We need a suction pool cleaner for people with a home pool and an ordinary filter pump who won't pay for a robot. It hangs on the pool's suction hose, wanders over the floor and up the walls by itself, and sends sand and leaves on to the filter. Several shops will sell it under their own labels, so plan on 100,000 a year. It has to leave our works for $25 or less, with the first length of hose.

You get about 100 L/min at 0.25 bar of suction and nothing else to run it. I want roughly 3 m/min. Pools are up to 3 m deep, chlorinated and in the sun all summer. It must sink by itself, turn back down before it sucks air at the surface, get off steps, and come upright if it falls over. It takes standard 38 mm pool hose with a cuff 32 mm deep, and the hose mustn't wind up. Allow for a 40 N tug from the hose and a 10 N bump at the front. People will lift it full of water by whatever sticks out. Worn parts get changed at home with a screwdriver.

Without the hose it ships assembled in an 800 x 600 x 450 mm box. Keep it under 2 kg dry, first hose length included. We're a plastics moulder: our biggest press takes a piece 600 mm long, assembly is by hand at benches with simple jigs, and we buy in metal bits.

# The design

## What 100 L/min can do

The supply carries 0.25 bar x 100 L/min = 42 W, which is plenty. The difficulty is turning it into slow travel in gritty, chlorinated water for $25.

| Drive | At the brief's limits | Verdict |
|---|---|---|
| Turbine, gears, wheels | 3 m/min on 100 mm wheels is 9.5 rpm, so a turbine at 1,000 rpm needs about 100:1 | Many gears and bearings in grit; too dear |
| One tube with a pulsing valve | Simple, but flow stops at every beat | Suction under the foot goes with it |
| Two tubes, shut in turn | One moving piece; one tube stays open | Chosen |

Each stopped water column pulls the cleaner toward the hose. At five beats a second, 3 m/min needs a 10 mm step.

## Two tubes at 45 degrees

A column's momentum is density x flow x length, so the bore doesn't change it. With 434 mm tubes it is 1,000 x 0.00167 x 0.434 = 0.72 N s. Length is worth having, and the box limits it, since the cleaner is packed standing on its foot so that nothing soft gets bent. At 30 degrees the same layout would be about 816 mm long, and at 60 degrees about 643 mm high. At 45 degrees it is 709 by 537 mm.

The 32 mm bore keeps the water at 2.1 m/s. Body, tubes and head in one moulding would be about 680 mm long, too much for the press. So the tubes are sawn from extrusion and cemented into a moulded body and manifold.

## Holding on, but not too hard

A soft disc 409 mm across seals loosely to the floor and turns freely. If all the water passed under it, the cleaner would stick. Two side ports, about 1,100 mm² together, therefore let in some three fifths of the flow.

I estimate 0.5 kPa under the disc: over 0.131 m² that is 66 N of grip, or 33 N of friction at a coefficient of 0.5. Near the surface a stopped column can pull with at most about 100 kPa x 804 mm² = 80 N, of which 57 N points forward. Without the ports the flow under the disc would be 2.5 times as great, and the grip about six times, some 400 N. The cleaner would not move.

With them, a beat gives at most 0.72 x 0.71 = 0.5 N s, or 0.2 m/s to the 2.5 kg full cleaner, which friction stops in 2.5 x 0.2² / (2 x 33) m = 1.5 mm. With 1 mm during the pull that makes 2.5 mm, not 10 mm. Wider scoops at the disc's rim must cut the grip to about 10 N.

The price is dirt pickup. Only two fifths of the water sweeps the floor, through six channels of 33 x 8 mm. It rises in the 66 mm mouth at about 0.2 m/s, a little faster than 1 mm sand sinks. Studs 3 mm high under the disc keep a way open when suction draws it down.

## A flapper without a pin

The valve is a 22 degree wedge, 80 mm long over its nose, which rocks in a notch between the two ports. The seats are its stops and give it 19.5 degrees of swing. With no pin, there is no small bearing for sand to jam.

With 10 kPa (an estimate) across the 1,200 mm² or so that a port opens in its seat, the closing force is 12 N at about 35 mm, or 0.4 N m. The flapper nearly floats, so little resists it. A baffle keeps it captive, and its opening lies 2.5 mm off the flapper's axis to start the beat.

## Sinking, turning back and getting free

- **Sinking:** the plastics all but float. A steel ring of about 185 g in the foot adds 1.6 N in water, leaving the cleaner an estimated 1 N heavy.
- **Surface:** a hinged float with 1.35 N of lift stands up in water and turns the cleaner back. A pod with 0.7 N of lift slides 285 mm along a strap for trim.
- **Falling over:** a line from the disc's edge to the swivel's flange passes about 151 mm out at the hoop. The hoop's rim stands out by about 154 mm there, so the cleaner lies on disc and rim and can roll back.
- **Steps:** a sprung strap with three balls reaches ahead of the disc.

## A hose that mustn't wind up

Suction pulls the spigot inward with 25 kPa x 1,385 mm² = 35 N. On a plastic thrust ring that gives 35 x 0.2 x 24.6 mm = 0.17 N m of friction. The disc is free to turn under the body, so a test must show that a twisted hose turns the swivel and not the cleaner. A ball bearing would cost more and rust or clog.

A 40 N tug runs through a snapped retainer (40 N / 64 mm² = 0.6 MPa) and a bayonet bush (1.3 MPa on its lugs). HDPE yields at about 25 MPa, ASA at 40.

## Pieces, materials and processes

At 100,000 a year, moulds pay for themselves. Sun-exposed pieces that must be cemented to PVC are ASA; PP would not take the cement.

| Pieces | Material | Process and what it asks |
|---|---|---|
| Main body | ASA | Injection moulded; slides draw along and square to the tubes, so the five upright screw pilots are drilled |
| Manifold, swivel bush, hoop seat, baffle, bottom cover | ASA | Injection moulded, drafted |
| Float pin | ASA | Injection moulded, then heat-staked |
| Flapper, disc, foot pad, 4 screw plugs | TPU | Injection moulded; small undercuts strip off |
| Hoop, 2 float halves, 2 pod shells, spigot | PP | Injection moulded; float and pod welded |
| Upper strap, bumper strap, 3 ball plugs, thrust ring, retainer | HDPE | Injection moulded; straps lie on edge |
| 2 drive tubes | PVC | Extruded and sawn; constant section |
| Ballast ring | Stainless 316 | Stamped from 5 mm strip; flat |
| 2 pod foams | Closed-cell foam | Compression moulded |
| 7 screws ST2.9 x 13, hose | Stainless 316, LDPE with EVA | Bought |

There are no cables or electrics.

## Building it and opening it

1. Cement the tubes into the body, then slide the hoop seat on and cement it to the upper tube.
2. Put in the flapper, hook in the baffle and drive its screw.
3. Fit disc, ballast, bottom cover and foot pad, then four screws and their plugs.
4. Push on the hoop and drive its two screws. Add pod, straps and manifold; the swivel turns in by 45 degrees.
5. Pin the float on and push on the hose.

The owner reaches the flapper by prying out four plugs and undoing five screws. A new disc stretches over the foot by hand: its 119.6 mm hole passes a 150 mm pad, a stretch of 25%.

The hoop's hooks alone would hold an estimated 30 N against the 25 N of the full cleaner, or 37 N with its hose full. Stiffer ones would hold more, but the owner must still be able to push the hoop on and twist it off. A jerk can double the 37 N and drop the full cleaner on someone's feet, so a screw through each leg of the hoop's hub into its seat carries the lift. Even if one screw took it all, it would press on the 2.4 mm leg with 74 N / (2.9 x 2.4 mm) = 11 MPa, and PP yields at about 30 MPa. How a hand on the rim, 158 mm out, twists hub and seat is still to be worked out. Both screws are driven from the side, and come out before the hoop does.

## Check

| Target | Verdict |
|---|---|
| 3 m/min at 100 L/min, 0.25 bar | Missed on these estimates, at about 0.75 m/min; to be tested with wider scoops; the pull is an upper bound |
| Floor and walls | To be tested; about 66 N of grip estimated, but only about 10 N with the wider scoops, while each beat also lifts with up to 57 N |
| Sand and leaves | To be tested; lumps over 8 mm don't fit the foot's channels |
| 3 m depth | 30 kPa gives the float about 0.4 MPa; tightness of its weld and of the ball plugs to be tested |
| Chlorine and sun | To be tested; UV-stabilised grades |
| Sinks | About 1 N, to be tested; a thin margin |
| Surface, steps, righting itself | To be tested |
| 38 mm cuff | Met; the spigot is a press fit at 38.2 to 38.6 mm, and 27 mm of its 32 mm are used |
| Hose doesn't wind up | To be tested; the swivel needs about 0.17 N m |
| 40 N tug | Swivel met by calculation; the cuff's grip to be tested |
| 10 N bump | Strap met by calculation, 10 N x 39 mm / 46 mm³ = 8.5 MPa of HDPE's 25; its clips and its clearance to the disc under load to be tested |
| Lifted full | Hoop's screws met by calculation, about 11 MPa at one screw in a jerk of 74 N; twist from the rim not shown yet; a lift by float, straps, disc or hose to be tested |
| Box | Met: 709 x 537 x 409 mm in 800 x 600 x 450 mm |
| Under 2 kg | Met on an estimate of 1.7 kg |
| Screwdriver service | Met for flapper, disc, foot pad and swivel; the float is changed together with its hoop, after unclipping both straps; a way to free their barbs with a screwdriver must be found |
| Press, 600 mm | Met; the longest moulding, the bumper strap, is about 513 mm |
| $25 | Not costed, which must be done before moulds are ordered; the single moving valve, sawn tubes and plain plastic bearings serve it |
| Shops' own labels | No place for them in the model yet; one must be added |

design.py (build123d, millimetres) builds the pieces and their assembly, and ends with product, the parts list, where each made piece names the folder of its shop programs. Its other words: bodies: what moves as one, the first standing still; joins: how the copies of a body hold; joints: a tree, each at 0 in the pose drawn; after: joints that move first; holds_by: the pair that keeps a setting, or hand, or load; flexible: thin and springy; stops: copies that meet at the end of a range; rolls: how it runs on the floor; order: each copy with the way it comes from, and how far; show: about six seconds of the product at work; set: formed after fitting; along: threaded on before the wire is fixed; yearly: how many are made in a year; spec: the ratings, loads, sizes and flows of such a product; turn: leaves its place by turning. Part 1 of 2:

FILE: design.py
"""Twin-tube suction pool cleaner: a wedge flapper shuts the two drive tubes in turn, and the water hammer walks it along."""

import functools
import itertools
import math

from build123d import *


# Places on the drive tubes are (u, v): u along the line midway between them, v square to it toward the dive float.
# An outline is a list of corners (a, b), or (a, b, radius) where the corner is round.
rake, axis_z = 45, 32
draft, least_draft = 1, 0.6
wall = 2.6
corner_r, web_r, root_r = 1.3, 2, 1  # rounds in the walls and at the ribs, at the web between the sockets, and at flange and fins
play, locating_play = 0.3, 0.15
lead_in = 0.5
peg_melt, tongue_melt = 0.15, 0.3  # a side: the shear joints of the ultrasonic welds, at the pod's pegs and round the float

# Drive tubes and their cemented sockets
tube_d, tube_wall, tube_v = 35, 1.5, 23.5
tube_from, tube_to = 114, 548
socket_r, cement_gap = 20.3, 0.05
bore_r = tube_d / 2 - tube_wall

# Ribbed strap clips, and the forked, barbed tab that locks in them
rib_t, rib_pitch = 2.6, 10
clip_v, clip_top = 48.3, 56
clip_outline = [(0, clip_top), (10, clip_top - 0.5, 5), (19, 30), (0, 30)]
slot_w, slot_h = 12.4, 5.2
tab_w, tab_t, tab_tip, barb = 12, 4.8, 7, 0.95
slit_w, slit_angle = 4.6, 2.5
upper_slit_from, bumper_slit_from, mount_slit_from = 3, 4.5, 19

# Main body, one moulding. Its cores draw along the tubes and square to them, so its back swells under the lower fin and its screw pilots are drilled
flange_r, flange_z, flange_t = 65, 20, 3
body_half, body_bevel, roof_angle = 23.8, 2.4, 21
body_socket_to, body_clip_u, body_web_half = 135, 126, 13
back_x, back_lean, back_r = -42.5, 61, 180
swell, swell_wall = [(0, 31.4), (26, 31.2, 22), (43, 15), (0, 15)], 2.4  # y, v
pivot_u, notch_r, upper_seat, lower_seat, seats_from = 94, 5.5, 18, 23.5, 26  # flapper notch and seats
chamber_half, chamber_draft, back_rib_t, mouth_lean = 21.4, 0.9, 3, 55
duct_rows = [(30, 19.4, 14), (103, tube_v, 18.8), (112, tube_v, socket_r), (body_socket_to, tube_v, socket_r)]  # u, v, radius
port_rows = [(30, 19.8, 11.2), (103, tube_v, bore_r - 0.15), (tube_from - 0.4, tube_v, bore_r)]
lip_v, lip_half, lip_lean = 7, 5.5, 5  # each port's edge is blunted next to the notch
spine = [(24, 35), (86, 44, 60), (105, 48), (105, 38), (24, 30)]
fin_t = 2.9
lower_fin_line = [(-54, 44), (16, 44, 110), (62, 68)]
upper_fin_line = [(-44, 58), (22, 58, 110), (72, 95)]
lower_fin_plan = [(-50, 0), (-47, 19), (-35, 35), (-8, 39), (26, 36), (58, 24)]
upper_fin_plan = [(-40, 0), (-37, 16), (-25, 31), (2, 36), (36, 33), (68, 24)]
fin_stay, fin_stay_x = [(-33, 44), (-27, 58), (-19, 58), (-26, 44)], -11
hood = [(-60, 21), (15, 21), (13, 44.5, 11), (-60, 44.5)]
hood_half = (42, 36.5)
window = [(-33.8, 22.9, 1.5), (12, 22.9, 1.5), (10.4, 42.3, 8.5), (-23.1, 42.3, 5)]
side_port = [(-30.9, 24.6, 1.5), (10.1, 24.6, 1.5), (8.8, 40.6, 7), (-22.1, 40.6, 3.5)]  # behind each window: it relieves the suction under the disc, and what it passes also passes the flapper
mount_z, mount_gap, mount_rib_x = 36, 9.6, (62, 80)
mount_plan = [(44, 24), (56, 29, 8), (76, 29, 16), (86, 12, 14), (86, 0)]
mount_rib_half, mount_stub_x, mount_stay_x, mount_stay_half = 12, 56, 68, 10
mount_clip_u = 72
boss_d, boss_at = 6, (25, 43)
baffle_screw_at = (52, 0)

# Flange-head tapping screws DIN 968 ST2.9 x 13 F
screw_d, screw_pitch, screw_length, pilot_d, clear_d = 2.9, 1.1, 13, 2.3, 3.4
screw_flange, screw_head = (7.5, 0.6), (5.6, 2.35)
pilot_room, pilot_mouth, drill_angle = 0.6, 3.2, 118
foot_screw_z = 6.7

# Flapper and baffle plate
flapper_r, flapper_tip_r, flapper_angle, nose_r = 75, 71, 11, 5.25
flapper_play, flapper_chamfer, flapper_web = 0.4, 0.9, 7
flapper_pockets = [[(1, 1.3), (-30, 4.8), (-30, -4.8), (1, -1.3)], [(-35, 5.6, 1.5), (-67.5, 11.6, 3), (-67.5, -11.6, 3), (-35, -5.6, 1.5)]]
dimple_d, dimple_depth, dimple_pitch = 9.5, 1.5, (12.5, 17)
baffle_u, baffle_t, baffle_half, baffle_toe_x = 18.2, 2.5, 21, 56.2
baffle_tab_v, baffle_tab_y = (31.5, 35.8), 14
baffle_rib, baffle_rib_y, baffle_rib_t = [(16.5, 31), (10.7, 20), (10.7, -16), (16.5, -31)], 18.4, 1.9  # u, v
inlet_x, inlet_half = (-4, 31.5), 16  # 2.5 off the flapper's axis, which starts the beat

# Bottom cover, foot pad and screw plugs
neck_r, cover_z, cover_t, mouth_r = 59, 9.5, 2, 33
collar_t, collar_h, spacer_d = 1.3, 2.5, 5.4
ledge_r, ledge_t = 68, 1.3
pad_r, pad_h, pad_parting, pad_seat_z = 75, 14, 6.5, 6.4
pad_section = [(mouth_r, pad_parting), (mouth_r + 0.2, cover_z), (neck_r + 0.2, cover_z), (neck_r + 0.4, pad_h), (pad_r - 1, pad_h, 5), (pad_r, pad_parting),
               (pad_r - 1.5, 0, 2), (68.5, 0, 1), (68, 10.5, 1), (63.5, 10.5, 1), (63, pad_parting)]
channels, channel_w, channel_h = 6, 33, 8  # with the disc's scoops they take two fifths of the water over the floor
treads, tread_at, tread_d = 2, 50, 7
plug_d, plug_z, plug_h, plug_boss_d, pry_slot = 10, 0.6, 3.4, 16, (5, 1.2, 1.5)
plug_grip, plug_bead, plug_bead_z = 0.2, 0.3, 1.8

# Ballast ring: the plastics all but float, and it makes the flooded cleaner sink foot first with 1 N
ballast_t, ballast_bore, ballast_notch = 5, 2 * mouth_r, 5.9
notch_x, notch_y = (c - ballast_notch for c in boss_at)
ballast_quarter = [(notch_x, 51, 3), (notch_x, notch_y, 5.5), (41, notch_y, 3), (48.5, 26, 20)]
ballast_outline = [(sx * x, sy * y, r) for sx, sy in ((1, 1), (1, -1), (-1, -1), (-1, 1)) for x, y, r in ballast_quarter[::sx * sy]]

# Pleated disc of 85 Shore A, which droops to the floor
disc_r, disc_rim_r, disc_hole_r, disc_t, disc_turn = 204.5, 199, 59.8, 2.2, 4
disc_hub_z, disc_crown_r, pleat_from = 16, 78, 118
bead_r, bead_z = 71, (pad_h + ledge_t + 0.4, flange_z - 0.6)
fans, pleats, pleat_pitch = 8, 9, 3.1
pleat_h, pleat_root, pleat_tip, pleat_ramp = 9, 3.4, 1.7, 13
scoop_r, scoop_h, scoop_length = 19, 7.5, 25
disc_line_r, disc_line_w, disc_line_h = 116, 1.4, 0.35
mark_d, mark_depth, mark_radii, mark_angle = 8, 0.3, (134, 151, 168), 4.8
stud_h, stud_r, stud_tip_r = 3, 3.2, 1.8  # one under each mark

# Hoop seat and hoop
hub_u = (143, 159)
seat_flange_half, seat_flange_v, seat_ring_r, seat_cheek_v = 24.5, (-14, 45), 23.5, 3
seat_gap, seat_lead_in = 0.15, 0.8  # a side, over an extruded tube
rail_half, rail_u, rail_top_v = 20.45, (147, 153), 43
hook_catch, hook_land, hook_ramp = 3, 1, 8
hoop_screw_at, hoop_flat_y = (150, 41.5), socket_r + play + wall - 0.1  # u, v of the two screws that carry a lift, and the flats under their heads
seat_boss = [(0, 45), (rail_half, 44.6, 1), (rail_half, 38.2), (0, 37.8)]  # y, v: it fills the gap between the rails
saddle = [(0, tube_d / 2 - tube_v + 0.4), (8, tube_d / 2 - tube_v, 14), (16.2, seat_flange_v[0])]
hoop_r, hoop_u, spoke_t = 158, (174, 184.5), 3
rim_widest = hoop_u[1] - 2.6
rim_section = [(hoop_r - 8.6, hoop_u[0] + 1.5), (hoop_r - 8.4, hoop_u[0]), (hoop_r - 5.5, hoop_u[0]), (hoop_r - 2.8, rim_widest - 2), (hoop_r, rim_widest), (hoop_r - 0.05, hoop_u[1], 1.1), (hoop_r - 5.6, hoop_u[1], 1.6)]
dish = [(0, hub_u[1]), (72, hub_u[1], 330), (hoop_r - 5, hoop_u[0] + 4.5)]  # radius, u of the spokes' upper face
spoke_plan = [(0, 177), (18, 175), (9.6, 173, 6), (11, 112, 150), (24, 72, 14), (29, 59, 14), (30, 22, 22), (72, -6, 120), (138.5, -34.5, 6), (143.5, -27), (137.5, -42),
              (129, -55), (131.5, -46.7, 6), (27, -7, 4), (0, -7)]  # y, v
keel_line = [(0, hub_u[0] + 0.5), (64, hub_u[0] + 0.5, 260), (hoop_r - 5, hoop_u[0] - 3)]  # radius, u of the keels' lower edge
keel_t, keel_ends = 3.2, [((0, 62), (0, 161)), ((22, 6), (136, -41))]
skirt_top_v, skirt_end_v, strap_notch_half = 61, -6, 9.5

# Dive float
hinge_at, barrel_r, barrel_half = (187, 165), 4.5, 9
egg_length, egg_r, egg_wall, egg_from = 105, 27.5, 2, 7
band_w, band_r = 2.5, 28.3
tongue_t, weld_depth, tongue_pilot, flash_trap = 1.1, 2, 1.2, 0.5
ear_t, ear_r = 3.8, 5
pin_d, pin_tip_d, pin_head = 4.6, 3.8, (6.6, 1.2)
staked_d, staked_h, staked_r = 7, 2, 1.5  # the pin's second head, over the far ear
float_lie, float_swing = 4.8, 95.3

# Upper strap and balance pod
strap_w, upper_strap_t, bumper_strap_t, strap_edge = 15, 4.2, 5, 0.5
manifold_clip_u = 532
upper_strap_line = [(body_clip_u + rib_t / 2, clip_v), (146.5, clip_v, 40), (279, 91.2, 250), (350, 92.3, 500), (429, 87.6, 90), (518, clip_v, 45), (manifold_clip_u - rib_t / 2, clip_v)]
bow_top, bow_r = (339.5, 92), 379  # the arc that the middle of the pod follows, over both knees of the strap
pod_rows = [(0, 28, 21), (20, 25, 18), (35, 17, 11.5), (43, 11, 6.5)]  # from the middle: place, half width, half depth
pod_wall, pod_place, pod_travel = 2, -21.55, 43.1  # degrees along the bow
pod_way_size, pod_way_lean = (strap_w + 2 * play, 10.4), 5  # the mouths let the strap's knees through
vents, vent_d, vent_pitch = 11, 1.8, 5.9
peg_at, peg_d, peg_h, peg_boss_d = (33, 11.5), 2.2, 2.5, 4.4
foam_length, foam_grip = 56, 0.2

# Bumper strap, moulded in one with its three balls
ball_r, ball_first, ball_pitch, balls = 14.5, 84, 75, 3  # along the strap
bumper_line = [(190, 19.5, 40), (250, 21, 78), (341, 91, 225)]
bumper_hump, bumper_knee = (96, 29), (503, 18)  # u, radius
well_r, well_floor, well_ledge = 8.8, 4.3, (0.6, 5.5)  # each ball is cored from the far side, and a flush plug closes it
ball_plug_wall, ball_plug_grip, ball_plug_bead, ball_plug_bead_z = 1.6, 0.04, 0.2, 7.2

# Manifold and swivel
manifold_from, neck_to, neck_outer_r, neck_bore_r = 526, 626, 27, 24.2
bulb_u = 575
dome_tip, dome_shoulder = (9, 12), (565, 26)  # radius of the dome's floor and u of its shoulder, each with its round
skin_rows = [(tube_to, (43.5, 41.8, 36.5, 27.7, 12, 9.5, 9)), (554, (42.3, 40.3, 35, 26, 17, 15.8, 15.8)), (561, (40, 38.5, 33.5, 25.5, 22.5, 22.3, 22.3)), (569, (36, 35, 31, 26.8, 25.8, 25.8, 25.8)),
             (577, (31, 30, 28, 27, 26.8, 26.8, 26.8)), (584, (27.6, 27.5, 27.2, 27, 27, 27, 27)), (591, (27,) * 7)]  # u, and the radius at every 15 degrees from v
branch_rows = [(tube_to + 0.4, bore_r, bore_r), (556, 15.5, 15.6), (561, 14.7, 15.2), (566, 13.5, 14.5), (574, 10.8, 12.9), (583, 7.2, 10.5)]  # u, half height, half width inside
neck_rings, neck_ring_r = (591, 603), 30.5
manifold_webs, manifold_web_half = (531, 539.5, 548.4), 19.5
bush_flange, bush_r, bush_from, bush_bore_r = 4, 27.6, 613, 21
lug_u, lug_r, lug_half, lug_play, bush_play = (617.5, 621.5), 23.3, 6.5, 0.3, 0.1  # bayonet of the bush
bayonet_turn, detent_at, detent_catch = 45, 25, 0.3  # degrees, degrees, mm
ring_r, ring_t, ring_pads, ring_pad_at, ring_pad_d, ring_pad_h = 28.6, 1.8, 16, 24.6, 5, 0.6
thrust_angle = 4  # the draft of the spigot's flange, which the ring's pads and the bush share
spigot_flange_r, spigot_flange_t = 29.5, 3
spigot_to, spigot_beads, spigot_bead_h = 695, (677, 687), 0.3  # 27 inside the cuff
spigot_r, spigot_tip_r, spigot_bore_r = 19.4, 19.1, 16.4  # takes the cuff of a 38 mm (1 1/2 inch) pool hose
spigot_ribs, spigot_rib_r = (643, 650, 657), 22.2
tail_from, retainer_seat_r, retainer_r, retainer_h, bead = 603, 20.1, 22.9, 5, 0.6

cuff_from, cuff_length, cuff_r, cuff_grip = 668, 32, 26, 0.3
hose_r, hose_root_r, hose_pitch, hose_rib_w = 23, 19.3, 7, 4.3
hose_wall = 0.8
hose_bends = [(541, -3, 545), (588, -12, 530), (624, -28, 493), (635, -62, 450), (618, -112, 396), (582, -165, 361), (544, -222, 330), (524, -275, 297), (531, -320, 264), (564, -352, 245), (620, -380, 243)]
hose_length, male_length = 910, 30

cos_rake, sin_rake = math.cos(math.radians(rake)), math.sin(math.radians(rake))
along = Vector(cos_rake, 0, sin_rake)
across = Vector(-sin_rake, 0, cos_rake)
raked = Pos(0, 0, axis_z) * Rot(0, -rake, 0)
slope, core_slope = math.tan(math.radians(draft)), math.tan(math.radians(least_draft))
ring_u = neck_to + bush_flange
spigot_u = ring_u + ring_t + 2 * ring_pad_h
clip_catch = rib_pitch + rib_t + play
mount_catch_u = (mount_z - mount_gap / 2 - rib_t / 2 - play - axis_z) / sin_rake + clip_v
foot_screws = [(sx * boss_at[0], sy * boss_at[1]) for sx in (1, -1) for sy in (1, -1)]
screw_seats = [(x, y, foot_screw_z) for x, y in foot_screws] + [(*baffle_screw_at, flange_z - baffle_t)]
hoop_screws = [raked * Pos(hoop_screw_at[0], way * hoop_flat_y, hoop_screw_at[1]) * Rot(-90 * way, 0, 0) for way in (-1, 1)]


def side(u, v):
    """The x and z of a place on the tubes."""
    return u * cos_rake - v * sin_rake, axis_z + u * sin_rake + v * cos_rake


def spot(u, v=0, y=0):
    x, z = side(u, v)
    return [x, y, z]


def heading(start, angle, length):
    return start[0] + length * math.cos(math.radians(angle)), start[1] + length * math.sin(math.radians(angle))


def line_through(corners, closed=False):
    """Straight lines through the corners, with arcs at those that have a radius."""
    points, edges, ends = [Vector(*c[:2]) for c in corners], [], []
    for k, (corner, point) in enumerate(zip(corners, points)):
        if len(corner) < 3:
            ends.append((point, point))
            continue
        back, ahead = (points[k - 1] - point).normalized(), (points[(k + 1) % len(points)] - point).normalized()
        reach = corner[2] / math.tan(math.radians(back.get_angle(ahead)) / 2)
        ends.append((point + back * reach, point + ahead * reach))
    for k, (first, last) in enumerate(ends):
        if len(corners[k]) == 3:
            edges.append(Edge.make_tangent_arc(first, points[k] - first, last))
        if closed or k + 1 < len(ends):
            edges.append(Edge.make_line(last, ends[(k + 1) % len(ends)][0]))
    return Wire(edges)


def outline(corners, plane=Plane.XY):
    face = Face(line_through(corners, closed=True))
    return plane * (face if face.normal_at().Z > 0 else -face)


def both_sides(half):
    """A whole outline from the half that starts and ends on its line of symmetry."""
    return half + [(-c[0], *c[1:]) for c in half[-2:0:-1]]


def rectangle(a0, a1, b0, b1):
    return [(a0, b0), (a1, b0), (a1, b1), (a0, b1)]


def prism(face, way, start, end):
    return Solid.extrude(face.translate(Vector(way) * start), Vector(way) * (end - start))


def slab(corners, half, taper=draft):
    """A side outline (x, z), drafted both ways from the parting at y = 0."""
    near = Solid.extrude_taper(outline(corners, Plane.XZ), (0, -half, 0), taper)
    return near.fuse(near.mirror(Plane.XZ))


def turned(corners, axis=Axis.Z):
    """A section (radius, z) turned about Z, or (u, radius) turned about X."""
    return Solid.revolve(outline(corners, Plane.XZ), 360, axis)


def rings(rows, way=1):
    """A duct along the tubes through circles (u, v, radius)."""
    return Solid.make_loft([Wire.make_circle(r, Plane((u, 0, way * v), x_dir=(0, 0, way), z_dir=(1, 0, 0))) for u, v, r in rows], ruled=True)


def rib(u, corners, thick=rib_t):
    """A drafted rib square to the tubes, with the outline (y, v)."""
    return prism(outline(corners, Plane.YZ), (1, 0, 0), u - thick, u + thick) & slab(rectangle(u - thick / 2, u + thick / 2, -70, 70), 30)


def clip(u, way):
    return rib(u, [(c[0], way * c[1], *c[2:]) for c in both_sides(clip_outline)])


def web(u, half):
    return rib(u, rectangle(-half, half, -tube_v + 1, tube_v - 1))


def rib_roots(builder):
    """The inside corners that the last feature has made, without the short run-outs of its ribs."""
    return [edge for edge in builder.edges(Select.NEW) if edge.length > rib_t + play]


def tab_slot(start, end, v):
    """The way of a strap's tab through its clip; it widens toward the start."""
    sections = [(start, core_slope * abs(end - start)), (end, 0)]
    return Solid.make_loft([outline(rectangle(-slot_w / 2 - d, slot_w / 2 + d, v - slot_h / 2 - d, v + slot_h / 2 + d), Plane.YZ.offset(u)).outer_wire() for u, d in sections], ruled=True)


def socket(floor, mouth, way):
    """The drafted bore that takes a tube's end, with its lead-in and its stop."""
    r, out = tube_d / 2 + cement_gap, math.copysign(1, mouth - floor)
    wide = r + abs(mouth - floor) * core_slope
    return rings([(floor - out * 0.4, tube_v, bore_r), (floor, tube_v, r), (mouth - out * lead_in, tube_v, wide), (mouth, tube_v, wide + lead_in)], way)


def back_wall(inset):
    """All that lies ahead of the body's leaning, slightly convex back."""
    x, z = heading((back_x, flange_z), back_lean - 90, back_r)
    up = Vector(math.cos(math.radians(back_lean)), 0, math.sin(math.radians(back_lean)))
    return Solid.make_cylinder(back_r - inset, 400, Plane(Vector(x, 0, z) - up * 150, x_dir=(0, 1, 0), z_dir=up))


def sector(radius, upper, bottom):
    """The valve housing's side outline: two walls that run out from the notch."""
    apex = heading(side(pivot_u, 0), rake + (lower_seat - upper) / 2, radius / math.sin(math.radians(lower_seat + upper) / 2))
    front = heading(apex, 180 + rake + lower_seat, (apex[1] - bottom) / math.sin(math.radians(rake + lower_seat)))
    roof = heading(apex, 180 + rake - upper, 160)
    return [(*apex, radius), roof, (roof[0], bottom), front]


def seat_v(u, angle):
    """How far from the middle a seat lies at u."""
    return notch_r / math.cos(math.radians(angle)) + (pivot_u - u) * math.tan(math.radians(angle))


def chamber_width(z):
    """Half the chamber's width at the height z: it widens toward the foot."""
    return chamber_half - (z - flange_z) * math.tan(math.radians(chamber_draft))


def between_cheeks():
    return prism(outline(both_sides([(0, -60), (chamber_width(-60), -60), (chamber_width(120), 120), (0, 120)]), Plane.YZ), (1, 0, 0), -200, 200)


def back_swell(inset):
    """The swelling of the back, which runs along the tubes, or the room inside it."""
    section = lambda u: outline(both_sides([(c[0] and c[0] - inset, c[1] - inset - (u + 60) * core_slope, *(r - inset for r in c[2:])) for c in swell]), Plane.YZ.offset(u)).outer_wire()
    return raked * Solid.make_loft([section(-70), section(10)], ruled=True)


def port_lip(seat, way):
    """Takes off the feather edge that a port leaves where it opens through its seat."""
    u = pivot_u - (lip_v - seat_v(pivot_u, seat)) / math.tan(math.radians(seat))
    end = outline(rectangle(-lip_half, lip_half, way * (lip_v - 4), way * (lip_v + wall)), Plane.YZ.offset(u))
    return raked * Solid.extrude_taper(end, (-14, 0, 0), -lip_lean)


@functools.cache
def chamber():
    """The room of the flapper, with its notch and both seats, open along the tubes toward the foot."""
    notch, _, _, front = sector(notch_r, upper_seat, flange_z - 1)
    top = seat_v(seats_from - 0.5, upper_seat)
    rear = heading(side(seats_from - 0.5, top), 180 + rake - least_draft, 90)
    room = slab([notch, side(seats_from - 0.5, top), rear, (rear[0], rear[1] - 10), (front[0] - 10, rear[1] - 10), front], chamber_half + 3, least_draft) & between_cheeks()
    room = room.fillet(corner_r, [edge for way in (0, -1) for edge in room.faces().sort_by(Axis.Y)[way].edges() if edge.bounding_box().max.Z > flange_z])
    return room.fuse(back_swell(swell_wall + 0.3) - back_wall(0), port_lip(upper_seat, 1), port_lip(lower_seat, -1))


def baffle_slot():
    """The near slot for a tab of the baffle."""
    corners = [side(u, v) for u, v in rectangle(baffle_u - baffle_t - play, baffle_u + 0.05, baffle_tab_v[0] - 3, baffle_tab_v[1] + 4)]
    return Solid.extrude_taper(outline(corners, Plane.XZ.offset(baffle_tab_y - play)), (0, -11, 0), -draft)


@functools.cache
def back_pocket():
    """Hollows the corner between back and roof on both sides of a rib, and opens square to the tubes toward the foot."""
    low, high = -70, seat_v(seats_from, roof_angle)
    spread = (high - low) * core_slope
    corners = [(-4, low), (seats_from + spread, low), (seats_from, high), (-4, seat_v(-4, roof_angle))]
    rib_section = outline(both_sides([(0, low), (back_rib_t / 2 - spread / 2, low), (back_rib_t / 2 + spread / 2, high + 20), (0, high + 20)]), Plane.YZ)
    room = raked * (prism(outline(corners, Plane.XZ), (0, 1, 0), -30, 30) - prism(rib_section, (1, 0, 0), -10, 40))
    near = (room & between_cheeks() & back_wall(wall)).solids().sort_by(Axis.Y)[0]
    back = near.faces().filter_by(GeomType.CYLINDER)[0].edges().sort_by(Axis.Y)
    near = near.fillet(corner_r, [back[0], back[-1]])
    return Compound([near, near.mirror(Plane.XZ)])


def fin(line, plan):
    """A swept fin: a drafted band along its side line, trimmed to its plan."""
    path = Plane.XZ * line_through(line)
    section = outline(both_sides([(0, fin_t / 2), (46, fin_t / 2 - 46 * core_slope), (46, 46 * core_slope - fin_t / 2), (0, -fin_t / 2)]), Plane(path @ 0, x_dir=(0, 1, 0), z_dir=(1, 0, 0)))
    edge = Edge.make_spline([Vector(x, -y) for x, y in plan[:0:-1]] + [Vector(x, y) for x, y in plan])
    return Solid.sweep(section, path) & prism(Face(Wire([edge, Edge.make_line(edge @ 1, edge @ 0)])), (0, 0, 1), 0, 120)


def fin_roots(line, cheek):
    """The rounds between a fin and both cheeks, which end short of its tips."""
    path, y, half = Plane.XZ * line_through(line), body_half - 0.05, fin_t / 2 - body_half * core_slope - 0.05
    reach = root_r + 0.1
    upper = [(y - 1, half + reach), (y, half + reach), (y, half, root_r), (y + reach, half)]
    section = outline(upper + [(c[0], -c[1], *c[2:]) for c in upper[::-1]], Plane(path @ 0, x_dir=(0, 1, 0), z_dir=(1, 0, 0)))
    root = Solid.sweep(section, path.trim(0, 0.9)) & prism(cheek, (0, 1, 0), -1, 2 * reach)
    return [root, root.mirror(Plane.XZ)]


def mount_plate(z, shorter):
    """One of the plates that carry the bumper strap's lower clip."""
    half = [(c[1], c[0] - shorter * (k > 1), *c[2:]) for k, c in enumerate(mount_plan)]
    plan = outline([(c[1], c[0], *c[2:]) for c in both_sides([(0, mount_plan[0][0]), *half])])
    return prism(plan, (0, 0, 1), z - 3, z + 3) & slab(rectangle(40, 100, z - rib_t / 2, z + rib_t / 2), 34, least_draft)


@functools.cache
def body_ways():
    """Ports, tube sockets and the slots for both straps' tabs, all open toward the tubes."""
    ports = [rings(port_rows, way).fuse(socket(tube_from, body_socket_to, way)) for way in (1, -1)]
    slots = [tab_slot(body_socket_to, body_clip_u - 2 * rib_pitch - rib_t, clip_v), tab_slot(mount_clip_u + rib_t, mount_catch_u - slot_h / 2 - 0.5, -clip_v)]
    return [raked * way for way in ports + slots]


def pilots():
    """The pilot holes: x, y, where each starts and where it ends."""
    return [(x, y, flange_z if (x, y) == baffle_screw_at else cover_z + cover_t, seat + screw_length + pilot_room) for x, y, seat in screw_seats]


def body_ducts():
    """Both ducts with their sockets, the webs between them, the spine and the clips of the straps."""
    mount_clip = rib(mount_clip_u, both_sides([(0, -clip_top), (mount_stay_half, 0.5 - clip_top, 4), (mount_stay_half + 2, -30), (0, -30)]))
    with BuildPart() as ducts:
        extrude(outline(rectangle(pivot_u + notch_r + 1, body_socket_to, -6, 6), Plane.XZ), 1, both=True)
        add([rings(duct_rows, way) for way in (1, -1)])
        fillet([edge for edge in ducts.edges(Select.NEW) if edge.length > web_r + play], web_r)
        for ribs in ([web(body_clip_u - k * rib_pitch, body_web_half) for k in range(2)], [mount_clip, *(clip(body_clip_u - k * rib_pitch, 1) for k in range(2))]):
            add(ribs)
            fillet(rib_roots(ducts), corner_r)
        add([clip(body_clip_u - 2 * rib_pitch, 1), prism(outline(spine, Plane.XZ), (0, 1, 0), -1.2, 1.2)])
    return raked * ducts.part


@functools.cache
def body_moulding():
    """The main body, before its pilots are drilled."""
    with BuildPart() as body:
        # valve housing with bevelled cheeks, and the hoods of the side windows
        add(slab(sector(notch_r + wall, roof_angle, flange_z + 1), body_half, least_draft) & back_wall(0))
        chamfer([edge for way in (0, -1) for edge in body.faces().sort_by(Axis.Y)[way].edges().sort_by(Axis.Z)[1:]], body_bevel)
        cheek = body.faces().sort_by(Axis.Y)[-1]
        hood_front = outline(both_sides([(0, hood[0][1]), (hood_half[0], hood[0][1]), (hood_half[1], hood[2][1]), (0, hood[2][1])]), Plane.YZ)
        add(slab(hood, hood_half[0] + 1, least_draft) & prism(hood_front, (1, 0, 0), -70, 30) & back_wall(0))
        # the back swells over the chamber's mouth, and the front wall's foot leans out
        toe = (seats_from + wall + 1) / cos_rake + axis_z - flange_z - 1
        add([back_swell(0) & slab(rectangle(-70, -20, flange_z + 1, 70), 45), slab([(toe - 10, flange_z + 1), (toe, flange_z + 1), (toe - 10, flange_z + 11)], body_half - 0.3)])
        # flange over the disc, thinning from the parting
        rim = [(0, flange_z), (flange_r, flange_z), (flange_r, flange_z + flange_t - 0.4, 1.5), (flange_r - 3, flange_z + flange_t + 0.2), (0, flange_z + flange_t + 0.2)]
        add(turned(rim) & slab(rectangle(-80, 80, 0, flange_z + flange_t), flange_r + 1, least_draft))
        fillet(rib_roots(body), root_r)
        # swept fins and their stays
        stays = [prism(outline(fin_stay, Plane.XZ), (0, 1, 0), -1, 1), slab(rectangle(fin_stay_x - 1.3, fin_stay_x + 1.3, lower_fin_line[0][1], upper_fin_line[0][1]), body_half + 2)]
        add([fin(lower_fin_line, lower_fin_plan), fin(upper_fin_line, upper_fin_plan), *stays])
        add(fin_roots(lower_fin_line, cheek) + fin_roots(upper_fin_line, cheek))
        add(body_ducts())
        # stack of plates, through which the bumper strap's tab goes down
        plates = [mount_plate(mount_z + mount_gap / 2, 0), mount_plate(mount_z - mount_gap / 2, 4), slab(rectangle(45, mount_stub_x, mount_z - 1.1, mount_z + 1.1), body_half + 2, least_draft)]
        add(plates + [slab(rectangle(x - rib_t / 2, x + rib_t / 2, mount_z - mount_gap / 2, mount_z + mount_gap / 2), mount_rib_half) for x in mount_rib_x])
        add(slab(rectangle(mount_stay_x - rib_t / 2, mount_stay_x + rib_t / 2, mount_z + mount_gap / 2, mount_stay_x + axis_z - 2 * tube_v), mount_stay_half))
        # bosses for the baffle's screw and the foot screws
        add(slab(rectangle(45, baffle_screw_at[0] + boss_d / 2, flange_z + 1, mount_z), boss_d / 2 - 0.1))
        with Locations(*[(x, y, cover_z + cover_t) for x, y in foot_screws]):
            Cone(boss_d / 2 - 0.1, boss_d / 2, flange_z + 0.5 - cover_z - cover_t, align=(Align.CENTER, Align.CENTER, Align.MIN))
        # a rib on each boss holds the ballast ring down
        on_ballast = cover_z + cover_t + ballast_t
        for x, y in foot_screws:
            foot = outline(rectangle(x - 0.8, x + 0.8, *sorted((math.copysign(notch_y - 4, y), y))), Plane.XY.offset(on_ballast))
            add(Solid.extrude_taper(foot, (0, 0, flange_z + 0.5 - on_ballast), -draft))
        # chamber, ports, windows with their side ports, and the slots for the baffle's tabs
        for room in (chamber(), back_pocket(), *body_ways()):
            add(room, mode=Mode.SUBTRACT)
        pocket = Solid.extrude_taper(outline(window, Plane.XZ.offset(body_half)), (0, -26, 0), -least_draft)
        cuts = [pocket.fillet(corner_r, pocket.faces().sort_by(Axis.Y)[-1].edges()),
                Solid.extrude_taper(outline(side_port, Plane.XZ.offset(chamber_half - 1)), (0, -wall - 2, 0), -draft),
                baffle_slot()]
        add(cuts + [cut.mirror(Plane.XZ) for cut in cuts], mode=Mode.SUBTRACT)
    return body.part


@functools.cache
def make_main_body():
    r, mouth = pilot_d / 2, pilot_mouth / 2
    point = r / math.tan(math.radians(drill_angle / 2))
    with BuildPart() as body:
        add(body_moulding())
        for x, y, start, end in pilots():
            with Locations((x, y, 0)):
                add(turned([(0, start), (mouth, start), (r, start + mouth - r), (r, end), (0, end + point)]), mode=Mode.SUBTRACT)
    return body.part


flapper_tip = heading(heading((0, 0), 180 - flapper_angle, math.sqrt(flapper_tip_r**2 - notch_r**2)), 90 - flapper_angle, notch_r)
flapper_half = chamber_width(side(pivot_u, 0)[1] + notch_r) - flapper_play


def flapper_face():
    """The flapper's side outline about its pivot; its faces close on the seats at their far ends."""
    tip, nose = flapper_tip, heading((0, 0), 90 - flapper_angle, nose_r)
    a, b, c, d = Vector(nose[0], 0, nose[1]), Vector(tip[0], 0, tip[1]), Vector(tip[0], 0, -tip[1]), Vector(nose[0], 0, -nose[1])
    return Face(Wire([Edge.make_line(a, b), Edge.make_three_point_arc(b, (-flapper_r, 0, 0), c), Edge.make_line(c, d), Edge.make_three_point_arc(d, (nose_r, 0, 0), a)]))


@functools.cache
def make_flapper():
    crown = flapper_r + flapper_tip[0]
    end_r, ball = (flapper_tip[1] ** 2 + crown**2) / (2 * crown), (dimple_d**2 / 4 + dimple_depth**2) / (2 * dimple_depth)
    with BuildPart() as flapper:
        # drafted as the seats are, so that they close on it from side to side; its edges clear the chamber's round corners
        extrude(flapper_face(), flapper_half - flapper_chamfer, both=True, taper=least_draft)
        extrude([flapper.faces().sort_by(Axis.Y)[way] for way in (0, -1)], flapper_chamfer, taper=45)
        pockets = [Solid.extrude_taper(outline(corners, Plane.XZ.offset(flapper_web / 2)), (0, -flapper_half, 0), -least_draft) for corners in flapper_pockets]
        add(pockets + [pocket.mirror(Plane.XZ) for pocket in pockets], mode=Mode.SUBTRACT)
        # six dimples in the curved end help it to start
        rows = [heading((end_r - flapper_r, 0), 180 + way * math.degrees(dimple_pitch[1] / 2 / end_r), end_r + ball - dimple_depth) for way in (1, -1)]
        with Locations(*[(x, k * dimple_pitch[0], z) for x, z in rows for k in (-1, 0, 1)]):
            Sphere(ball, rotation=(0, 0, 180), mode=Mode.SUBTRACT)
    return flapper.part


def baffle_line(u, z):
    """A face of the baffle: down the slope from its tabs, then level under the flange."""
    v = (z - axis_z - u * sin_rake) / cos_rake
    return [side(u, baffle_tab_v[1]), side(u, v), (baffle_toe_x, z)]


@functools.cache
def make_baffle_plate():
    under = flange_z - baffle_t
    with BuildPart() as baffle:
        extrude(outline(baffle_line(baffle_u, flange_z) + baffle_line(baffle_u - baffle_t, under)[::-1], Plane.XZ), baffle_half + 1, both=True)
        with BuildSketch(Plane.XY.offset(under)):
            add(outline([(-30, -baffle_half), (51, -baffle_half, 3), (baffle_toe_x, -5, 12), (baffle_toe_x, 5, 12), (51, baffle_half, 3), (-30, baffle_half)]))
        extrude(amount=60, taper=draft, mode=Mode.INTERSECT)
        # between the two tabs, the top edge follows the body's back
        between_tabs = raked * Solid.extrude_taper(outline(rectangle(baffle_u - 4, baffle_u + 4, -baffle_tab_y, baffle_tab_y), Plane.XY.offset(baffle_tab_v[0])), (0, 0, 6), -2 * draft)
        add(between_tabs - back_wall(wall + play), mode=Mode.SUBTRACT)
        # a notch passes the rib in the body's back
        half = back_rib_t / 2 + corner_r + 2 * play
        add(raked * Solid.extrude_taper(outline(rectangle(baffle_u - 4, baffle_u + 4, -half, half), Plane.XY.offset(seat_v(seats_from, upper_seat) - play)), (0, 0, 10), -2 * draft), mode=Mode.SUBTRACT)
        # two ribs keep the suction from bowing it into the flapper
        for y in (baffle_rib_y, -baffle_rib_y):
            blade = Solid.extrude_taper(outline(rectangle(-30, 50, y - baffle_rib_t / 2, y + baffle_rib_t / 2), Plane.XY.offset(under)), (0, 0, 50), -least_draft)
            add(prism(outline([side(u, v) for u, v in baffle_rib], Plane.XZ), (0, 1, 0), y - 3, y + 3) & blade)
        add(Solid.extrude_taper(outline([(*c, 6) for c in rectangle(*inlet_x, -inlet_half, inlet_half)], Plane.XY.offset(flange_z)), (0, 0, 50), -least_draft), mode=Mode.SUBTRACT)
        with Locations((*baffle_screw_at, flange_z)):
            Hole(clear_d / 2)
    return baffle.part


@functools.cache
def make_bottom_cover():
    top, inner = cover_z + cover_t, neck_r - 2.4
    ledge = [(neck_r + 0.1, pad_h), (ledge_r, pad_h), (ledge_r - 0.05, pad_h + ledge_t), (neck_r, pad_h + ledge_t)]
    with BuildPart() as cover:
        # neck and ledge are the bearing of the disc
        revolve(outline([(mouth_r, cover_z), (neck_r, cover_z), *ledge, (neck_r - 0.1, flange_z), (inner + 0.2, flange_z), (inner, top, 1), (mouth_r + 0.1, top)], Plane.XZ), Axis.Z)
        # collars take the body's bosses; spacers through the soft pad take the screws' heads
        with Locations(*foot_screws):
            r = boss_d / 2 + locating_play
            add(turned([(r, top - 0.5), (r + collar_t + 0.1, top - 0.5), (r + collar_t, top + collar_h), (r + 0.3, top + collar_h), (r, top + collar_h - lead_in)]))
            add(turned([(0, foot_screw_z), (spacer_d / 2 - 0.1, foot_screw_z), (spacer_d / 2, cover_z), (0, cover_z)]))
            Cylinder(clear_d / 2, 2 * flange_z, mode=Mode.SUBTRACT)
    return cover.part


@functools.cache
def make_ballast_ring():
    with BuildPart() as ballast:
        with BuildSketch():
            add(outline(ballast_outline))
            Circle(ballast_bore / 2, mode=Mode.SUBTRACT)
        extrude(amount=ballast_t)
    return ballast.part


def pad_channels():
    """The ways from the floor to the mouth: through the wear ring, and between the screw bosses."""
    section = outline(both_sides([(0, -1), (channel_w / 2 + 0.4, -1), (channel_w / 2, channel_h, 1.4), (0, channel_h)]), Plane.YZ)
    return [Rot(0, 0, (k + 0.5) * 360 / channels) * prism(section, (1, 0, 0), mouth_r - 6, pad_r + 1) for k in range(channels)]


@functools.cache
def make_foot_pad():
    with BuildPart() as pad:
        revolve(outline(pad_section, Plane.XZ), Axis.Z)
        add(pad_channels(), mode=Mode.SUBTRACT)
        # traction studs and the screw bosses
        with PolarLocations(tread_at, treads):
            add(turned([(0, 0), (tread_d / 2 - 0.5, 0, 1), (tread_d / 2, pad_parting + 0.5), (0, pad_parting + 0.5)]))
        with Locations(*foot_screws):
            add(turned([(0, 0), (plug_boss_d / 2 - 0.5, 0, 1), (plug_boss_d / 2, pad_parting + 0.5), (0, pad_parting + 0.5)]))
            r, z, way = plug_d / 2, plug_z + plug_bead_z, spacer_d / 2 + locating_play
            groove = [(r, z - 0.6), (r + plug_bead, z), (r, z + 1.2)]
            add(turned([(0, 0), (r + lead_in, 0), (r + 0.05, lead_in), *groove, (r - 0.05, pad_seat_z), (way, pad_seat_z), (way - 0.05, pad_h), (0, pad_h)]), mode=Mode.SUBTRACT)
    return pad.part


@functools.cache
def make_screw_plug():
    r = plug_d / 2 + plug_grip
    with BuildPart() as plug:
        revolve(outline([(0, 0), (r, 0), (r + 0.03, plug_bead_z - 0.6), (r + plug_bead, plug_bead_z), (r - lead_in, plug_h), (0, plug_h)], Plane.XZ), Axis.Z)
        Box(*pry_slot, align=(Align.CENTER, Align.CENTER, Align.MIN), mode=Mode.SUBTRACT)
    return plug.part


fall = disc_hub_z / (disc_rim_r - disc_crown_r)
droop = math.degrees(math.atan(fall))
pleat_run = (disc_rim_r - pleat_from) * math.hypot(1, fall)


def on_disc(angle, r=pleat_from):
    """A place on the disc's skirt, with x running down it."""
    return Rot(0, 0, angle) * Pos(r, 0, disc_t + fall * (disc_rim_r - r)) * Rot(0, droop, 0)


def scoops(inset):
    """The raised scoops at the rim, between the fans: barrels that rise out of the skirt."""
    barrel = Rot(0, -math.degrees(math.atan2(scoop_h, scoop_length)), 0) * Solid.make_cylinder(scoop_r - inset, scoop_length + 16, Plane((-scoop_length - 6, 0, -scoop_r), x_dir=(0, 0, -1), z_dir=(1, 0, 0)))
    return [on_disc((k + 0.5) * 360 / fans, disc_rim_r) * Pos(0, 0, scoop_h) * barrel for k in range(fans)]


@functools.cache
def make_pleated_disc():
    # a fine raised line runs round inside the fans
    line = [(disc_line_r + k * disc_line_w / 2, disc_t + fall * (disc_rim_r - disc_line_r - k * disc_line_w / 2) + disc_line_h * (k == 0)) for k in (-1, 0, 1)]
    upper = [(bead_r + 1, disc_hub_z + disc_t), (disc_crown_r, disc_hub_z + disc_t, 60), *line, (disc_rim_r, disc_t)]
    lower = [(disc_rim_r, 0), (disc_crown_r, disc_hub_z, 60), (bead_r + 1, disc_hub_z)]
    hub = [(bead_r - 1, bead_z[0]), (disc_hole_r + 0.6, bead_z[0], 1), (disc_hole_r, disc_hub_z + disc_t / 2), (disc_hole_r + 0.6, bead_z[1], 1), (flange_r, bead_z[1])]
    tip = pleat_run + (disc_r - disc_rim_r - pleat_h * math.sin(math.radians(droop))) / math.cos(math.radians(droop))
    pleat_side = outline([(-1, -1), (pleat_run - 1.5, -1), (tip, pleat_h - 1), (tip - 0.5, pleat_h), (pleat_ramp, pleat_h, 16)], Plane.XZ)
    pleat_end = outline(both_sides([(0, -2), (pleat_root / 2 + 0.2, -2), (pleat_tip / 2, pleat_h + 0.1), (0, pleat_h + 0.1)]), Plane.YZ)
    pleat = prism(pleat_side, (0, 1, 0), -3, 3) & prism(pleat_end, (1, 0, 0), -5, 100)
    with BuildPart() as disc:
        revolve(outline(upper + lower + hub, Plane.XZ), Axis.Z)
        over_skirt = turned([(disc_crown_r, disc_hub_z + 1), (disc_rim_r, 1), (disc_rim_r, 20), (disc_crown_r, 20)])
        add([s & over_skirt for s in scoops(0)])
        add(scoops(disc_t), mode=Mode.SUBTRACT)
        with Locations(*[on_disc(k * 360 / fans + (i - pleats // 2) * pleat_pitch) for k in range(fans) for i in range(pleats)]):
            add(pleat)
        with Locations(*[on_disc((k + 0.5) * 360 / fans + way * mark_angle, at) for k in range(fans) for way in (1, -1) for at in mark_radii]):
            Cone(mark_d / 2 - mark_depth, mark_d / 2 + mark_depth, 2 * mark_depth, mode=Mode.SUBTRACT)
            # when suction draws the skirt down, the studs keep a way open from each scoop to the foot
            add(turned([(0, -disc_t / 2), (stud_r, -disc_t / 2), (stud_tip_r, -disc_t - stud_h, 1), (0, -disc_t - stud_h)]))
    return disc.part


@functools.cache
def make_drive_tube():
    with BuildPart() as tube:
        with BuildSketch(Plane.YZ):
            Circle(tube_d / 2)
            Circle(bore_r, mode=Mode.SUBTRACT)
        extrude(amount=tube_to - tube_from)
    return tube.part


seat_to = hub_u[1] + play + rib_t


def seat_bore():
    """Widest, and with its lead-in, at the end that goes over the tube first."""
    r = tube_d / 2 + seat_gap
    wide = r + (seat_to - body_socket_to) * core_slope
    return rings([(body_socket_to, tube_v, wide + seat_lead_in), (body_socket_to + 2 * seat_lead_in, tube_v, wide), (seat_to, tube_v, r)])


def hoop_pilot(way):
    """The moulded pilot of one of the hoop's screws, which passes over the tube."""
    start = hoop_flat_y - screw_length - pilot_room
    r, length = pilot_d / 2 - 0.05, rail_half + 1 - start
    return Solid.make_cone(r, r + length * core_slope, length, Plane((hoop_screw_at[0], way * start, hoop_screw_at[1]), z_dir=(0, way, 0)))


@functools.cache
def make_hoop_seat():
    flange_u = hub_u[0] - rib_t / 2
    with BuildPart() as seat:
        add(rings([(body_socket_to, tube_v, socket_r), (seat_to, tube_v, socket_r)]))
        # lower flange, keyed by its saddle on the lower tube, and the ring that holds the hoop down
        low, high = seat_flange_v
        add(rib(flange_u, both_sides([*saddle, (seat_flange_half, low, 3), (seat_flange_half, high - 0.5, 15), (0, high)])))
        add(rings([(seat_to - rib_t - 1, tube_v, seat_ring_r), (seat_to, tube_v, seat_ring_r)]) & slab(rectangle(seat_to - rib_t, seat_to + 5, -10, high), 30, least_draft))
        # two long rails on which the hoop's U slides, and which take its twist
        rail = both_sides([(0, rail_top_v), (rail_half, rail_top_v - 0.4, 2), (rail_half, seat_cheek_v + 1), (0, seat_cheek_v + 1)])
        add([rib(u, rail) for u in rail_u])
        # a boss between the rails takes the hoop's screws
        add(rib(hoop_screw_at[0], both_sides(seat_boss), rail_u[1] - rail_u[0]))
        # a shelf under them, which the hoop's hooks catch over their whole depth
        start, end = hub_u[0] - 1, hub_u[1] + 2 * play
        add(slab([(start, seat_cheek_v - (hub_u[1] - start) * slope), (end, seat_cheek_v), (end, seat_cheek_v + wall + play), (start, seat_cheek_v + wall + play)], rail_half))
        add([seat_bore(), hoop_pilot(1), hoop_pilot(-1)], mode=Mode.SUBTRACT)
    return seat.part


def dished(above, below, lower=dish):
    """The dish in which the spokes lie, from above their upper face to below the lower line."""
    return Pos(0, 0, tube_v) * turned([(c[1] + above, c[0], *c[2:]) for c in dish] + [(c[1] - below, c[0], *c[2:]) for c in lower[::-1]], Axis.X)


def hinge_hole(way):
    """One half of the barrel's bore, drafted toward its end."""
    r = (pin_d + play) / 2
    return Solid.make_cone(r, r + barrel_half * slope, barrel_half + 1, Plane((hinge_at[0], 0, hinge_at[1]), z_dir=(0, way, 0)))


def barrel_pocket():
    """Cores out the barrel's foot from below."""
    return Solid.extrude_taper(outline(rectangle(2.2 - barrel_half, barrel_half - 2.2, hinge_at[1] - barrel_r + 2.2, hinge_at[1] + barrel_r - 2.2), Plane.YZ.offset(hoop_u[0] - 8)), (hinge_at[0] - 4.2 - hoop_u[0] + 8, 0, 0), least_draft)

@functools.cache
def make_hoop():
    slot, plate_u = socket_r + play, hub_u[1] - spoke_t
    with BuildPart() as hoop:
        # three dished spokes, each with a keel
        add(dished(0, spoke_t) & prism(outline(both_sides(spoke_plan), Plane.YZ), (1, 0, 0), hub_u[0], hoop_u[1]))
        for (y0, v0), (y1, v1) in keel_ends:
            for way in ((1, -1) if y1 else (1,)):
                start, run = Vector(hub_u[0], way * y0, v0), Vector(0, way * (y1 - y0), v1 - v0)
                blade = outline(both_sides([(0, 0), (keel_t / 2 - 0.3, 0), (keel_t / 2 + 0.2, 38), (0, 38)]), Plane(start, x_dir=Vector(1, 0, 0).cross(run), z_dir=run))
                add(Solid.extrude(blade, run) & dished(-1, 0, keel_line))
        # rim
        add(Pos(0, 0, tube_v) * turned([(c[1], c[0], *c[2:]) for c in rim_section], Axis.X))
        # U-shaped skirt of the hub
        skirt = lambda half, top, end: outline([(-half, end), (half, end), (half, top, half - 8), (-half, top, half - 8)], Plane.YZ.offset(hub_u[0]))
        add(Solid.extrude_taper(skirt(slot + wall, skirt_top_v + wall, skirt_end_v), (plate_u + 1 - hub_u[0], 0, 0), -draft))
        add(Solid.extrude_taper(skirt(slot + 0.25, skirt_top_v, skirt_end_v - 5), (plate_u - hub_u[0], 0, 0), draft), mode=Mode.SUBTRACT)
        # the slot that takes the seat, with a notch for the upper strap
        opening = [(0, skirt_end_v - 6), (slot + 2, skirt_end_v - 6), (slot, skirt_end_v), (slot, tube_v), (0, tube_v)]
        with BuildSketch(Plane.YZ.offset(plate_u)):
            add(outline(both_sides(opening)))
            with Locations((0, tube_v)):
                Circle(slot)
            add(outline(both_sides([(0, tube_v), (strap_notch_half, tube_v), (strap_notch_half, skirt_top_v - 1, 2), (0, skirt_top_v - 1)])))
        extrude(amount=spoke_t + 2, mode=Mode.SUBTRACT)
        # two locking hooks, as deep as the hub; the legs of the U spread to let them over the rails
        catch, tip = seat_cheek_v + rail_half * slope - locating_play, rail_half - hook_catch
        hook = outline([(slot + 1.5, catch), (tip, catch), (tip, catch - hook_land), (slot + 0.5, catch - hook_land - hook_ramp), (slot + 1.5, catch - hook_land - hook_ramp)], Plane.YZ.offset(hub_u[1]))
        hook = Solid.extrude_taper(hook, (hub_u[0] - hub_u[1], 0, 0), draft)
        add([hook, hook.mirror(Plane.XZ)])
        # each leg has a slot for its screw, open to the edge so that it needs no slide, and a flat for the head
        (u, v), r, head = hoop_screw_at, clear_d / 2, screw_flange[0] / 2 + play
        screw_slot = outline([(hub_u[0] - 1, v - r - 0.2), (u + r, v - r, r - 0.2), (u + r, v + r, r - 0.2), (hub_u[0] - 1, v + r + 0.2)], Plane.XZ)
        head_flat = outline(rectangle(hub_u[0] - 1, u + head, v - head, v + head), Plane.XZ)
        add([prism(face, (0, way, 0), start, hoop_flat_y + 3) for way in (1, -1) for face, start in ((screw_slot, slot - 1), (head_flat, hoop_flat_y))], mode=Mode.SUBTRACT)
        # barrel of the float's hinge
        u, v = hinge_at
        foot = hoop_u[0] - 2
        barrel = outline([(foot, v - barrel_r - 0.2), (u + barrel_r, v - barrel_r, barrel_r - 0.2), (u + barrel_r, v + barrel_r, barrel_r - 0.2), (foot, v + barrel_r + 0.2)], Plane.XZ)
        ends = outline(both_sides([(0, foot), (barrel_half + 0.2, foot), (barrel_half - 0.1, u + barrel_r + 1), (0, u + barrel_r + 1)]), Plane((0, 0, 0), x_dir=(0, 1, 0), z_dir=(0, 0, -1)))
        add(prism(barrel, (0, 1, 0), -12, 12) & prism(ends, (0, 0, 1), v - 10, v + 10) & dished(30, 1))
        add([hinge_hole(1), hinge_hole(-1), barrel_pocket()], mode=Mode.SUBTRACT)
    return hoop.part


egg_middle = egg_from + egg_length / 2
ear_out = barrel_half + play + ear_t


def half_egg(inset, way):
    """Half of the float, along X from its hinge."""
    arc = Edge.make_ellipse(egg_length / 2 - inset, egg_r - inset, Plane((egg_middle, 0, 0), x_dir=(way, 0, 0), z_dir=(0, -way, 0)), 0, 90)
    return Solid.revolve(Face(Wire([arc, Edge.make_line(arc @ 1, (egg_middle, 0, 0)), Edge.make_line((egg_middle, 0, 0), arc @ 0)])), 360, Axis.X)


def ear_hole(way):
    """The pin's head sinks into the near ear, its tip goes through the far one; the near core pin also forms the far ear's lead-in."""
    r, tip, head, sunk, inside = pin_d / 2 + 0.1, pin_tip_d / 2 + 0.1, pin_head[0] / 2 + 0.1, pin_head[1] - ear_out, ear_out - ear_t + 0.1
    near_pin = [(-ear_out - 1, 0), (-ear_out - 1, head), (sunk, head), (sunk, r), (inside, r), (inside + lead_in, tip), (inside + lead_in, 0)]
    return Rot(0, 0, 90) * turned(near_pin if way < 0 else rectangle(inside + lead_in, ear_out + 1, 0, tip), Axis.X)


def egg_band(way):
    """Half of the band round the seam: the shoulder on which the welding horn, or its nest, bears."""
    edge, inner = egg_middle + way * band_w, egg_r - egg_wall + 0.5
    return turned([(edge, inner), (edge, band_r - 0.1), (egg_middle, band_r), (egg_middle, inner)], Axis.X)


@functools.cache
def make_float_base():
    rebate, floor = egg_r - egg_wall + tongue_t, egg_middle - weld_depth - tongue_pilot - flash_trap
    with BuildPart() as base:
        add([half_egg(0, -1), egg_band(-1)])
        # two ears
        reach = egg_from + 11
        ear_side = outline([(reach, ear_r + 0.4), (-ear_r, ear_r - 0.1, ear_r - 0.3), (-ear_r, 0.1 - ear_r, ear_r - 0.3), (reach, -ear_r - 0.4)], Plane.XZ)
        ear_top = outline([(reach, ear_out - ear_t - 0.15), (reach, ear_out + 0.2), (-ear_r - 1, ear_out - 0.15), (-ear_r - 1, ear_out - ear_t + 0.2)])
        ear = prism(ear_side, (0, 1, 0), 0, 20) & prism(ear_top, (0, 0, 1), -10, 10)
        add([ear, ear.mirror(Plane.XZ)])
        add([ear_hole(-1), ear_hole(1)], mode=Mode.SUBTRACT)
        # the room inside, and the rebate for the cap's tongue
        add(half_egg(egg_wall, -1), mode=Mode.SUBTRACT)
        revolve(outline([(floor, 0), (floor, rebate - 0.04), (egg_middle, rebate), (egg_middle, 0)], Plane.XZ), Axis.X, mode=Mode.SUBTRACT)
    return base.part


@functools.cache
def make_float_cap():
    inner = egg_r - egg_wall
    r, step = inner + tongue_t, egg_middle - weld_depth
    with BuildPart() as cap:
        add([half_egg(0, 1), egg_band(1)])
        add(half_egg(egg_wall, 1), mode=Mode.SUBTRACT)
        # shear joint: a pilot centres the tongue, and the step behind it melts down until the bands meet
        revolve(outline([(egg_middle, inner), (egg_middle, r + tongue_melt), (step + 0.2, r + tongue_melt - 0.05), (step, r - 0.08), (step - tongue_pilot, r - 0.15), (step - tongue_pilot, inner + 0.05)], Plane.XZ), Axis.X)
    return cap.part


def pin_shank():
    """The section of the float's pin, from its head to the outside of the far ear."""
    r, tip, top, under_head = pin_d / 2, pin_tip_d / 2, -ear_out - 0.05, pin_head[1] - ear_out - 0.05
    return [(top, 0), (top, pin_head[0] / 2 - 0.3), (under_head, pin_head[0] / 2), (under_head, r), (barrel_half - lead_in, r), (barrel_half, tip), (ear_out, tip)]


@functools.cache
def make_float_pin():
    r, end = staked_d / 2, ear_out + staked_h
    with BuildPart() as pin:
        # solid through both ears; its tip is heat-staked over the far one
        revolve(outline([*pin_shank(), (ear_out, r), (end, r, staked_r), (end, 0)], Plane.XZ), Axis.X)
    return pin.part


def slit(slit_from, length, height):
    """The gap between a tab's two prongs, which opens toward their tips."""
    r, spread = slit_w / 2, (length - slit_from) * math.tan(math.radians(slit_angle))
    return prism(outline([(slit_from, -r, r - 0.3), (length, -r - spread), (length, r + spread), (slit_from, r, r - 0.3)]), (0, 0, 1), -height / 2, height / 2)


def tab(catch, lean):
    """A strap's tab along X, with its barbs behind the rib or plate at catch; they lean as that does."""
    half = tab_w / 2
    edge = [(-tab_t, half), (catch, half), (catch, half + barb), (catch + 0.6, half + barb), (catch + 5, half), (catch + tab_tip, half - lead_in)]
    plan = prism(outline(edge + [(x, -y) for x, y in edge[::-1]]), (-lean, 0, 1), -tab_t, tab_t)
    return plan & slab(rectangle(-1, catch + tab_tip + tab_t, -tab_t / 2, tab_t / 2), half + 2, least_draft)


def tab_planes(path):
    return [Plane(path @ end, x_dir=path % end * way, z_dir=(path % end * way).cross(Vector(0, 1, 0))) for end, way in ((0, -1), (1, 1))]


def strap(path, thick, tabs):
    """A band along the path, thinning toward its edges, with a forked tab (catch, lean, start of the slit) on each end."""
    section = both_sides([(0, thick / 2), (strap_w / 2, thick / 2 - strap_edge), (strap_w / 2, strap_edge - thick / 2), (0, -thick / 2)])
    band = Solid.sweep(outline(section, Plane(path @ 0, x_dir=(0, 1, 0), z_dir=path % 0)), path)
    ends = list(zip(tab_planes(path), tabs))
    return band.fuse(*(plane * tab(catch, lean) for plane, (catch, lean, _) in ends)).cut(*(plane * slit(start, catch + tab_tip + tab_t, 2 * tab_t) for plane, (catch, _, start) in ends))


upper_path = Plane.XZ * line_through(upper_strap_line)
upper_tabs = [(clip_catch, 0, upper_slit_from)] * 2


@functools.cache
def make_upper_strap():
    with BuildPart() as upper:
        add(strap(upper_path, upper_strap_t, upper_tabs))
    return upper.part


bumper_from = mount_clip_u + rib_t / 2
bumper_path = Plane.XZ * line_through([side(bumper_from, -clip_v), (*side(bumper_hump[0], -clip_v), bumper_hump[1]), *bumper_line,
                                       (*side(bumper_knee[0], -clip_v), bumper_knee[1]), side(manifold_clip_u - rib_t / 2, -clip_v)])
bumper_tabs = [(bumper_from - mount_catch_u, cos_rake / sin_rake, mount_slit_from), (clip_catch, 0, bumper_slit_from)]
ball_centres = [bumper_path.position_at(ball_first + k * ball_pitch, position_mode=PositionMode.LENGTH) for k in range(balls)]
ball_places = [Pos(centre) * Rot(-90, 0, 0) for centre in ball_centres]


def plug_seat(grip):
    """The side of a ball's plug, or of its seat, from the ledge outward, with a low bead."""
    r, z = well_r + well_ledge[0] + grip, ball_plug_bead_z
    return [(r, z - 0.8), (r + ball_plug_bead, z), (r, z + 0.6), (r + 0.06, ball_r + 1)]


@functools.cache
def make_bumper_strap():
    floor = well_floor - ball_r
    well = turned([(0, floor), (well_r - 0.3, floor, well_r - 1), (well_r, well_ledge[1]), (well_r + well_ledge[0], well_ledge[1]), *plug_seat(0), (0, ball_r + 1)])
    with BuildPart() as bumper:
        add(strap(bumper_path, bumper_strap_t, bumper_tabs))
        with Locations(*ball_places):
            Sphere(ball_r, rotation=(0, 0, 90))
            add(well, mode=Mode.SUBTRACT)
    return bumper.part


@functools.cache
def make_ball_plug():
    inner = well_r + well_ledge[0] - ball_plug_wall
    with BuildPart() as plug:
        # a cap of the ball's own curve on a thin skirt, which is pressed in down to the ledge
        revolve(outline([(0, well_ledge[1]), (well_r + well_ledge[0] - 0.35, well_ledge[1]), *plug_seat(ball_plug_grip), (0, ball_r + 1)], Plane.XZ), Axis.Z)
        Sphere(ball_r, mode=Mode.INTERSECT)
        add(Solid.make_cone(inner + 0.2, inner - 0.2, ball_r) & Solid.make_sphere(ball_r - ball_plug_wall), mode=Mode.SUBTRACT)
    return plug.part


def pod_form(inset):
    """The lens of the balance pod, or the room inside it."""
    rows = [(x - inset * (x == pod_rows[-1][0]), w - inset, h - inset) for x, w, h in pod_rows]
    rows = [(-x, w, h) for x, w, h in rows[:0:-1]] + rows
    return Solid.make_loft([Wire([Edge.make_ellipse(h, w, Plane((x, 0, 0), x_dir=(0, 0, -1), z_dir=(1, 0, 0)))]) for x, w, h in rows])


def pod_way(length):
    """The strap's way through one shell, with leaning sides."""
    half, high = pod_way_size[0] / 2, pod_way_size[1] / 2
    spread = (high + 1) * math.tan(math.radians(pod_way_lean))
    return Solid.extrude_taper(outline(rectangle(-length - spread, length + spread, -half - spread, half + spread), Plane.XY.offset(-1)), (0, 0, high + 1), pod_way_lean)


@functools.cache
def make_pod_shell():
    length = pod_rows[-1][0]
    with BuildPart() as shell:
        add(pod_form(0))
        add(pod_form(pod_wall), mode=Mode.SUBTRACT)
        Box(3 * length, 2 * length, length, align=(Align.CENTER, Align.CENTER, Align.MIN), mode=Mode.INTERSECT)
        # tapered pegs on one side are welded into the other shell's sockets, in shear
        for x in (peg_at[0], -peg_at[0]):
            add(Solid.make_cone(peg_boss_d / 2, peg_boss_d / 2 + 0.3, 20, Plane((x, -peg_at[1], 0))) & pod_form(pod_wall / 2))
            add(Solid.make_cone(peg_d / 2 + 0.4, peg_d / 2 + 0.7, 20, Plane((x, peg_at[1], 0))) & pod_form(pod_wall / 2))
            with Locations((x, peg_at[1], 0)):
                Cone(peg_d / 2 - 0.05, peg_d / 2 + peg_melt + 0.05, peg_h, align=(Align.CENTER, Align.CENTER, Align.MAX))
            with Locations((x, -peg_at[1], 0)):
                Cone(peg_d / 2, peg_d / 2 - 0.1, 2 * peg_h, align=(Align.CENTER, Align.CENTER, Align.MIN), mode=Mode.SUBTRACT)
        # the strap's way, and a row of holes that let the air out
        add(pod_way(length + 1), mode=Mode.SUBTRACT)
        with GridLocations(vent_pitch, 0, vents, 1):
            Cylinder(vent_d / 2, 2 * length, mode=Mode.SUBTRACT)
    return shell.part


@functools.cache
def make_pod_foam():
    half = foam_length / 2
    with BuildPart() as foam:
        # a core that fills its shell between the pegs: it gives the pod its lift, and squeezes the strap
        add(pod_form(pod_wall - foam_grip))
        add(Solid.extrude_taper(outline(rectangle(-half, half, -40, 40)), (0, 0, 30), 2 * draft), mode=Mode.INTERSECT)
    return foam.part


def neck_bore():
    """The manifold's neck inside, which ends in a dome that follows the skin between the two branches."""
    floor, (shoulder, shoulder_r) = bulb_u - neck_bore_r, dome_shoulder
    return turned([(floor, 0), (floor, *dome_tip), (shoulder, neck_bore_r + (shoulder - bulb_u) * core_slope, shoulder_r), (neck_to, neck_bore_r + (neck_to - bulb_u) * core_slope), (neck_to, 0)], Axis.X)
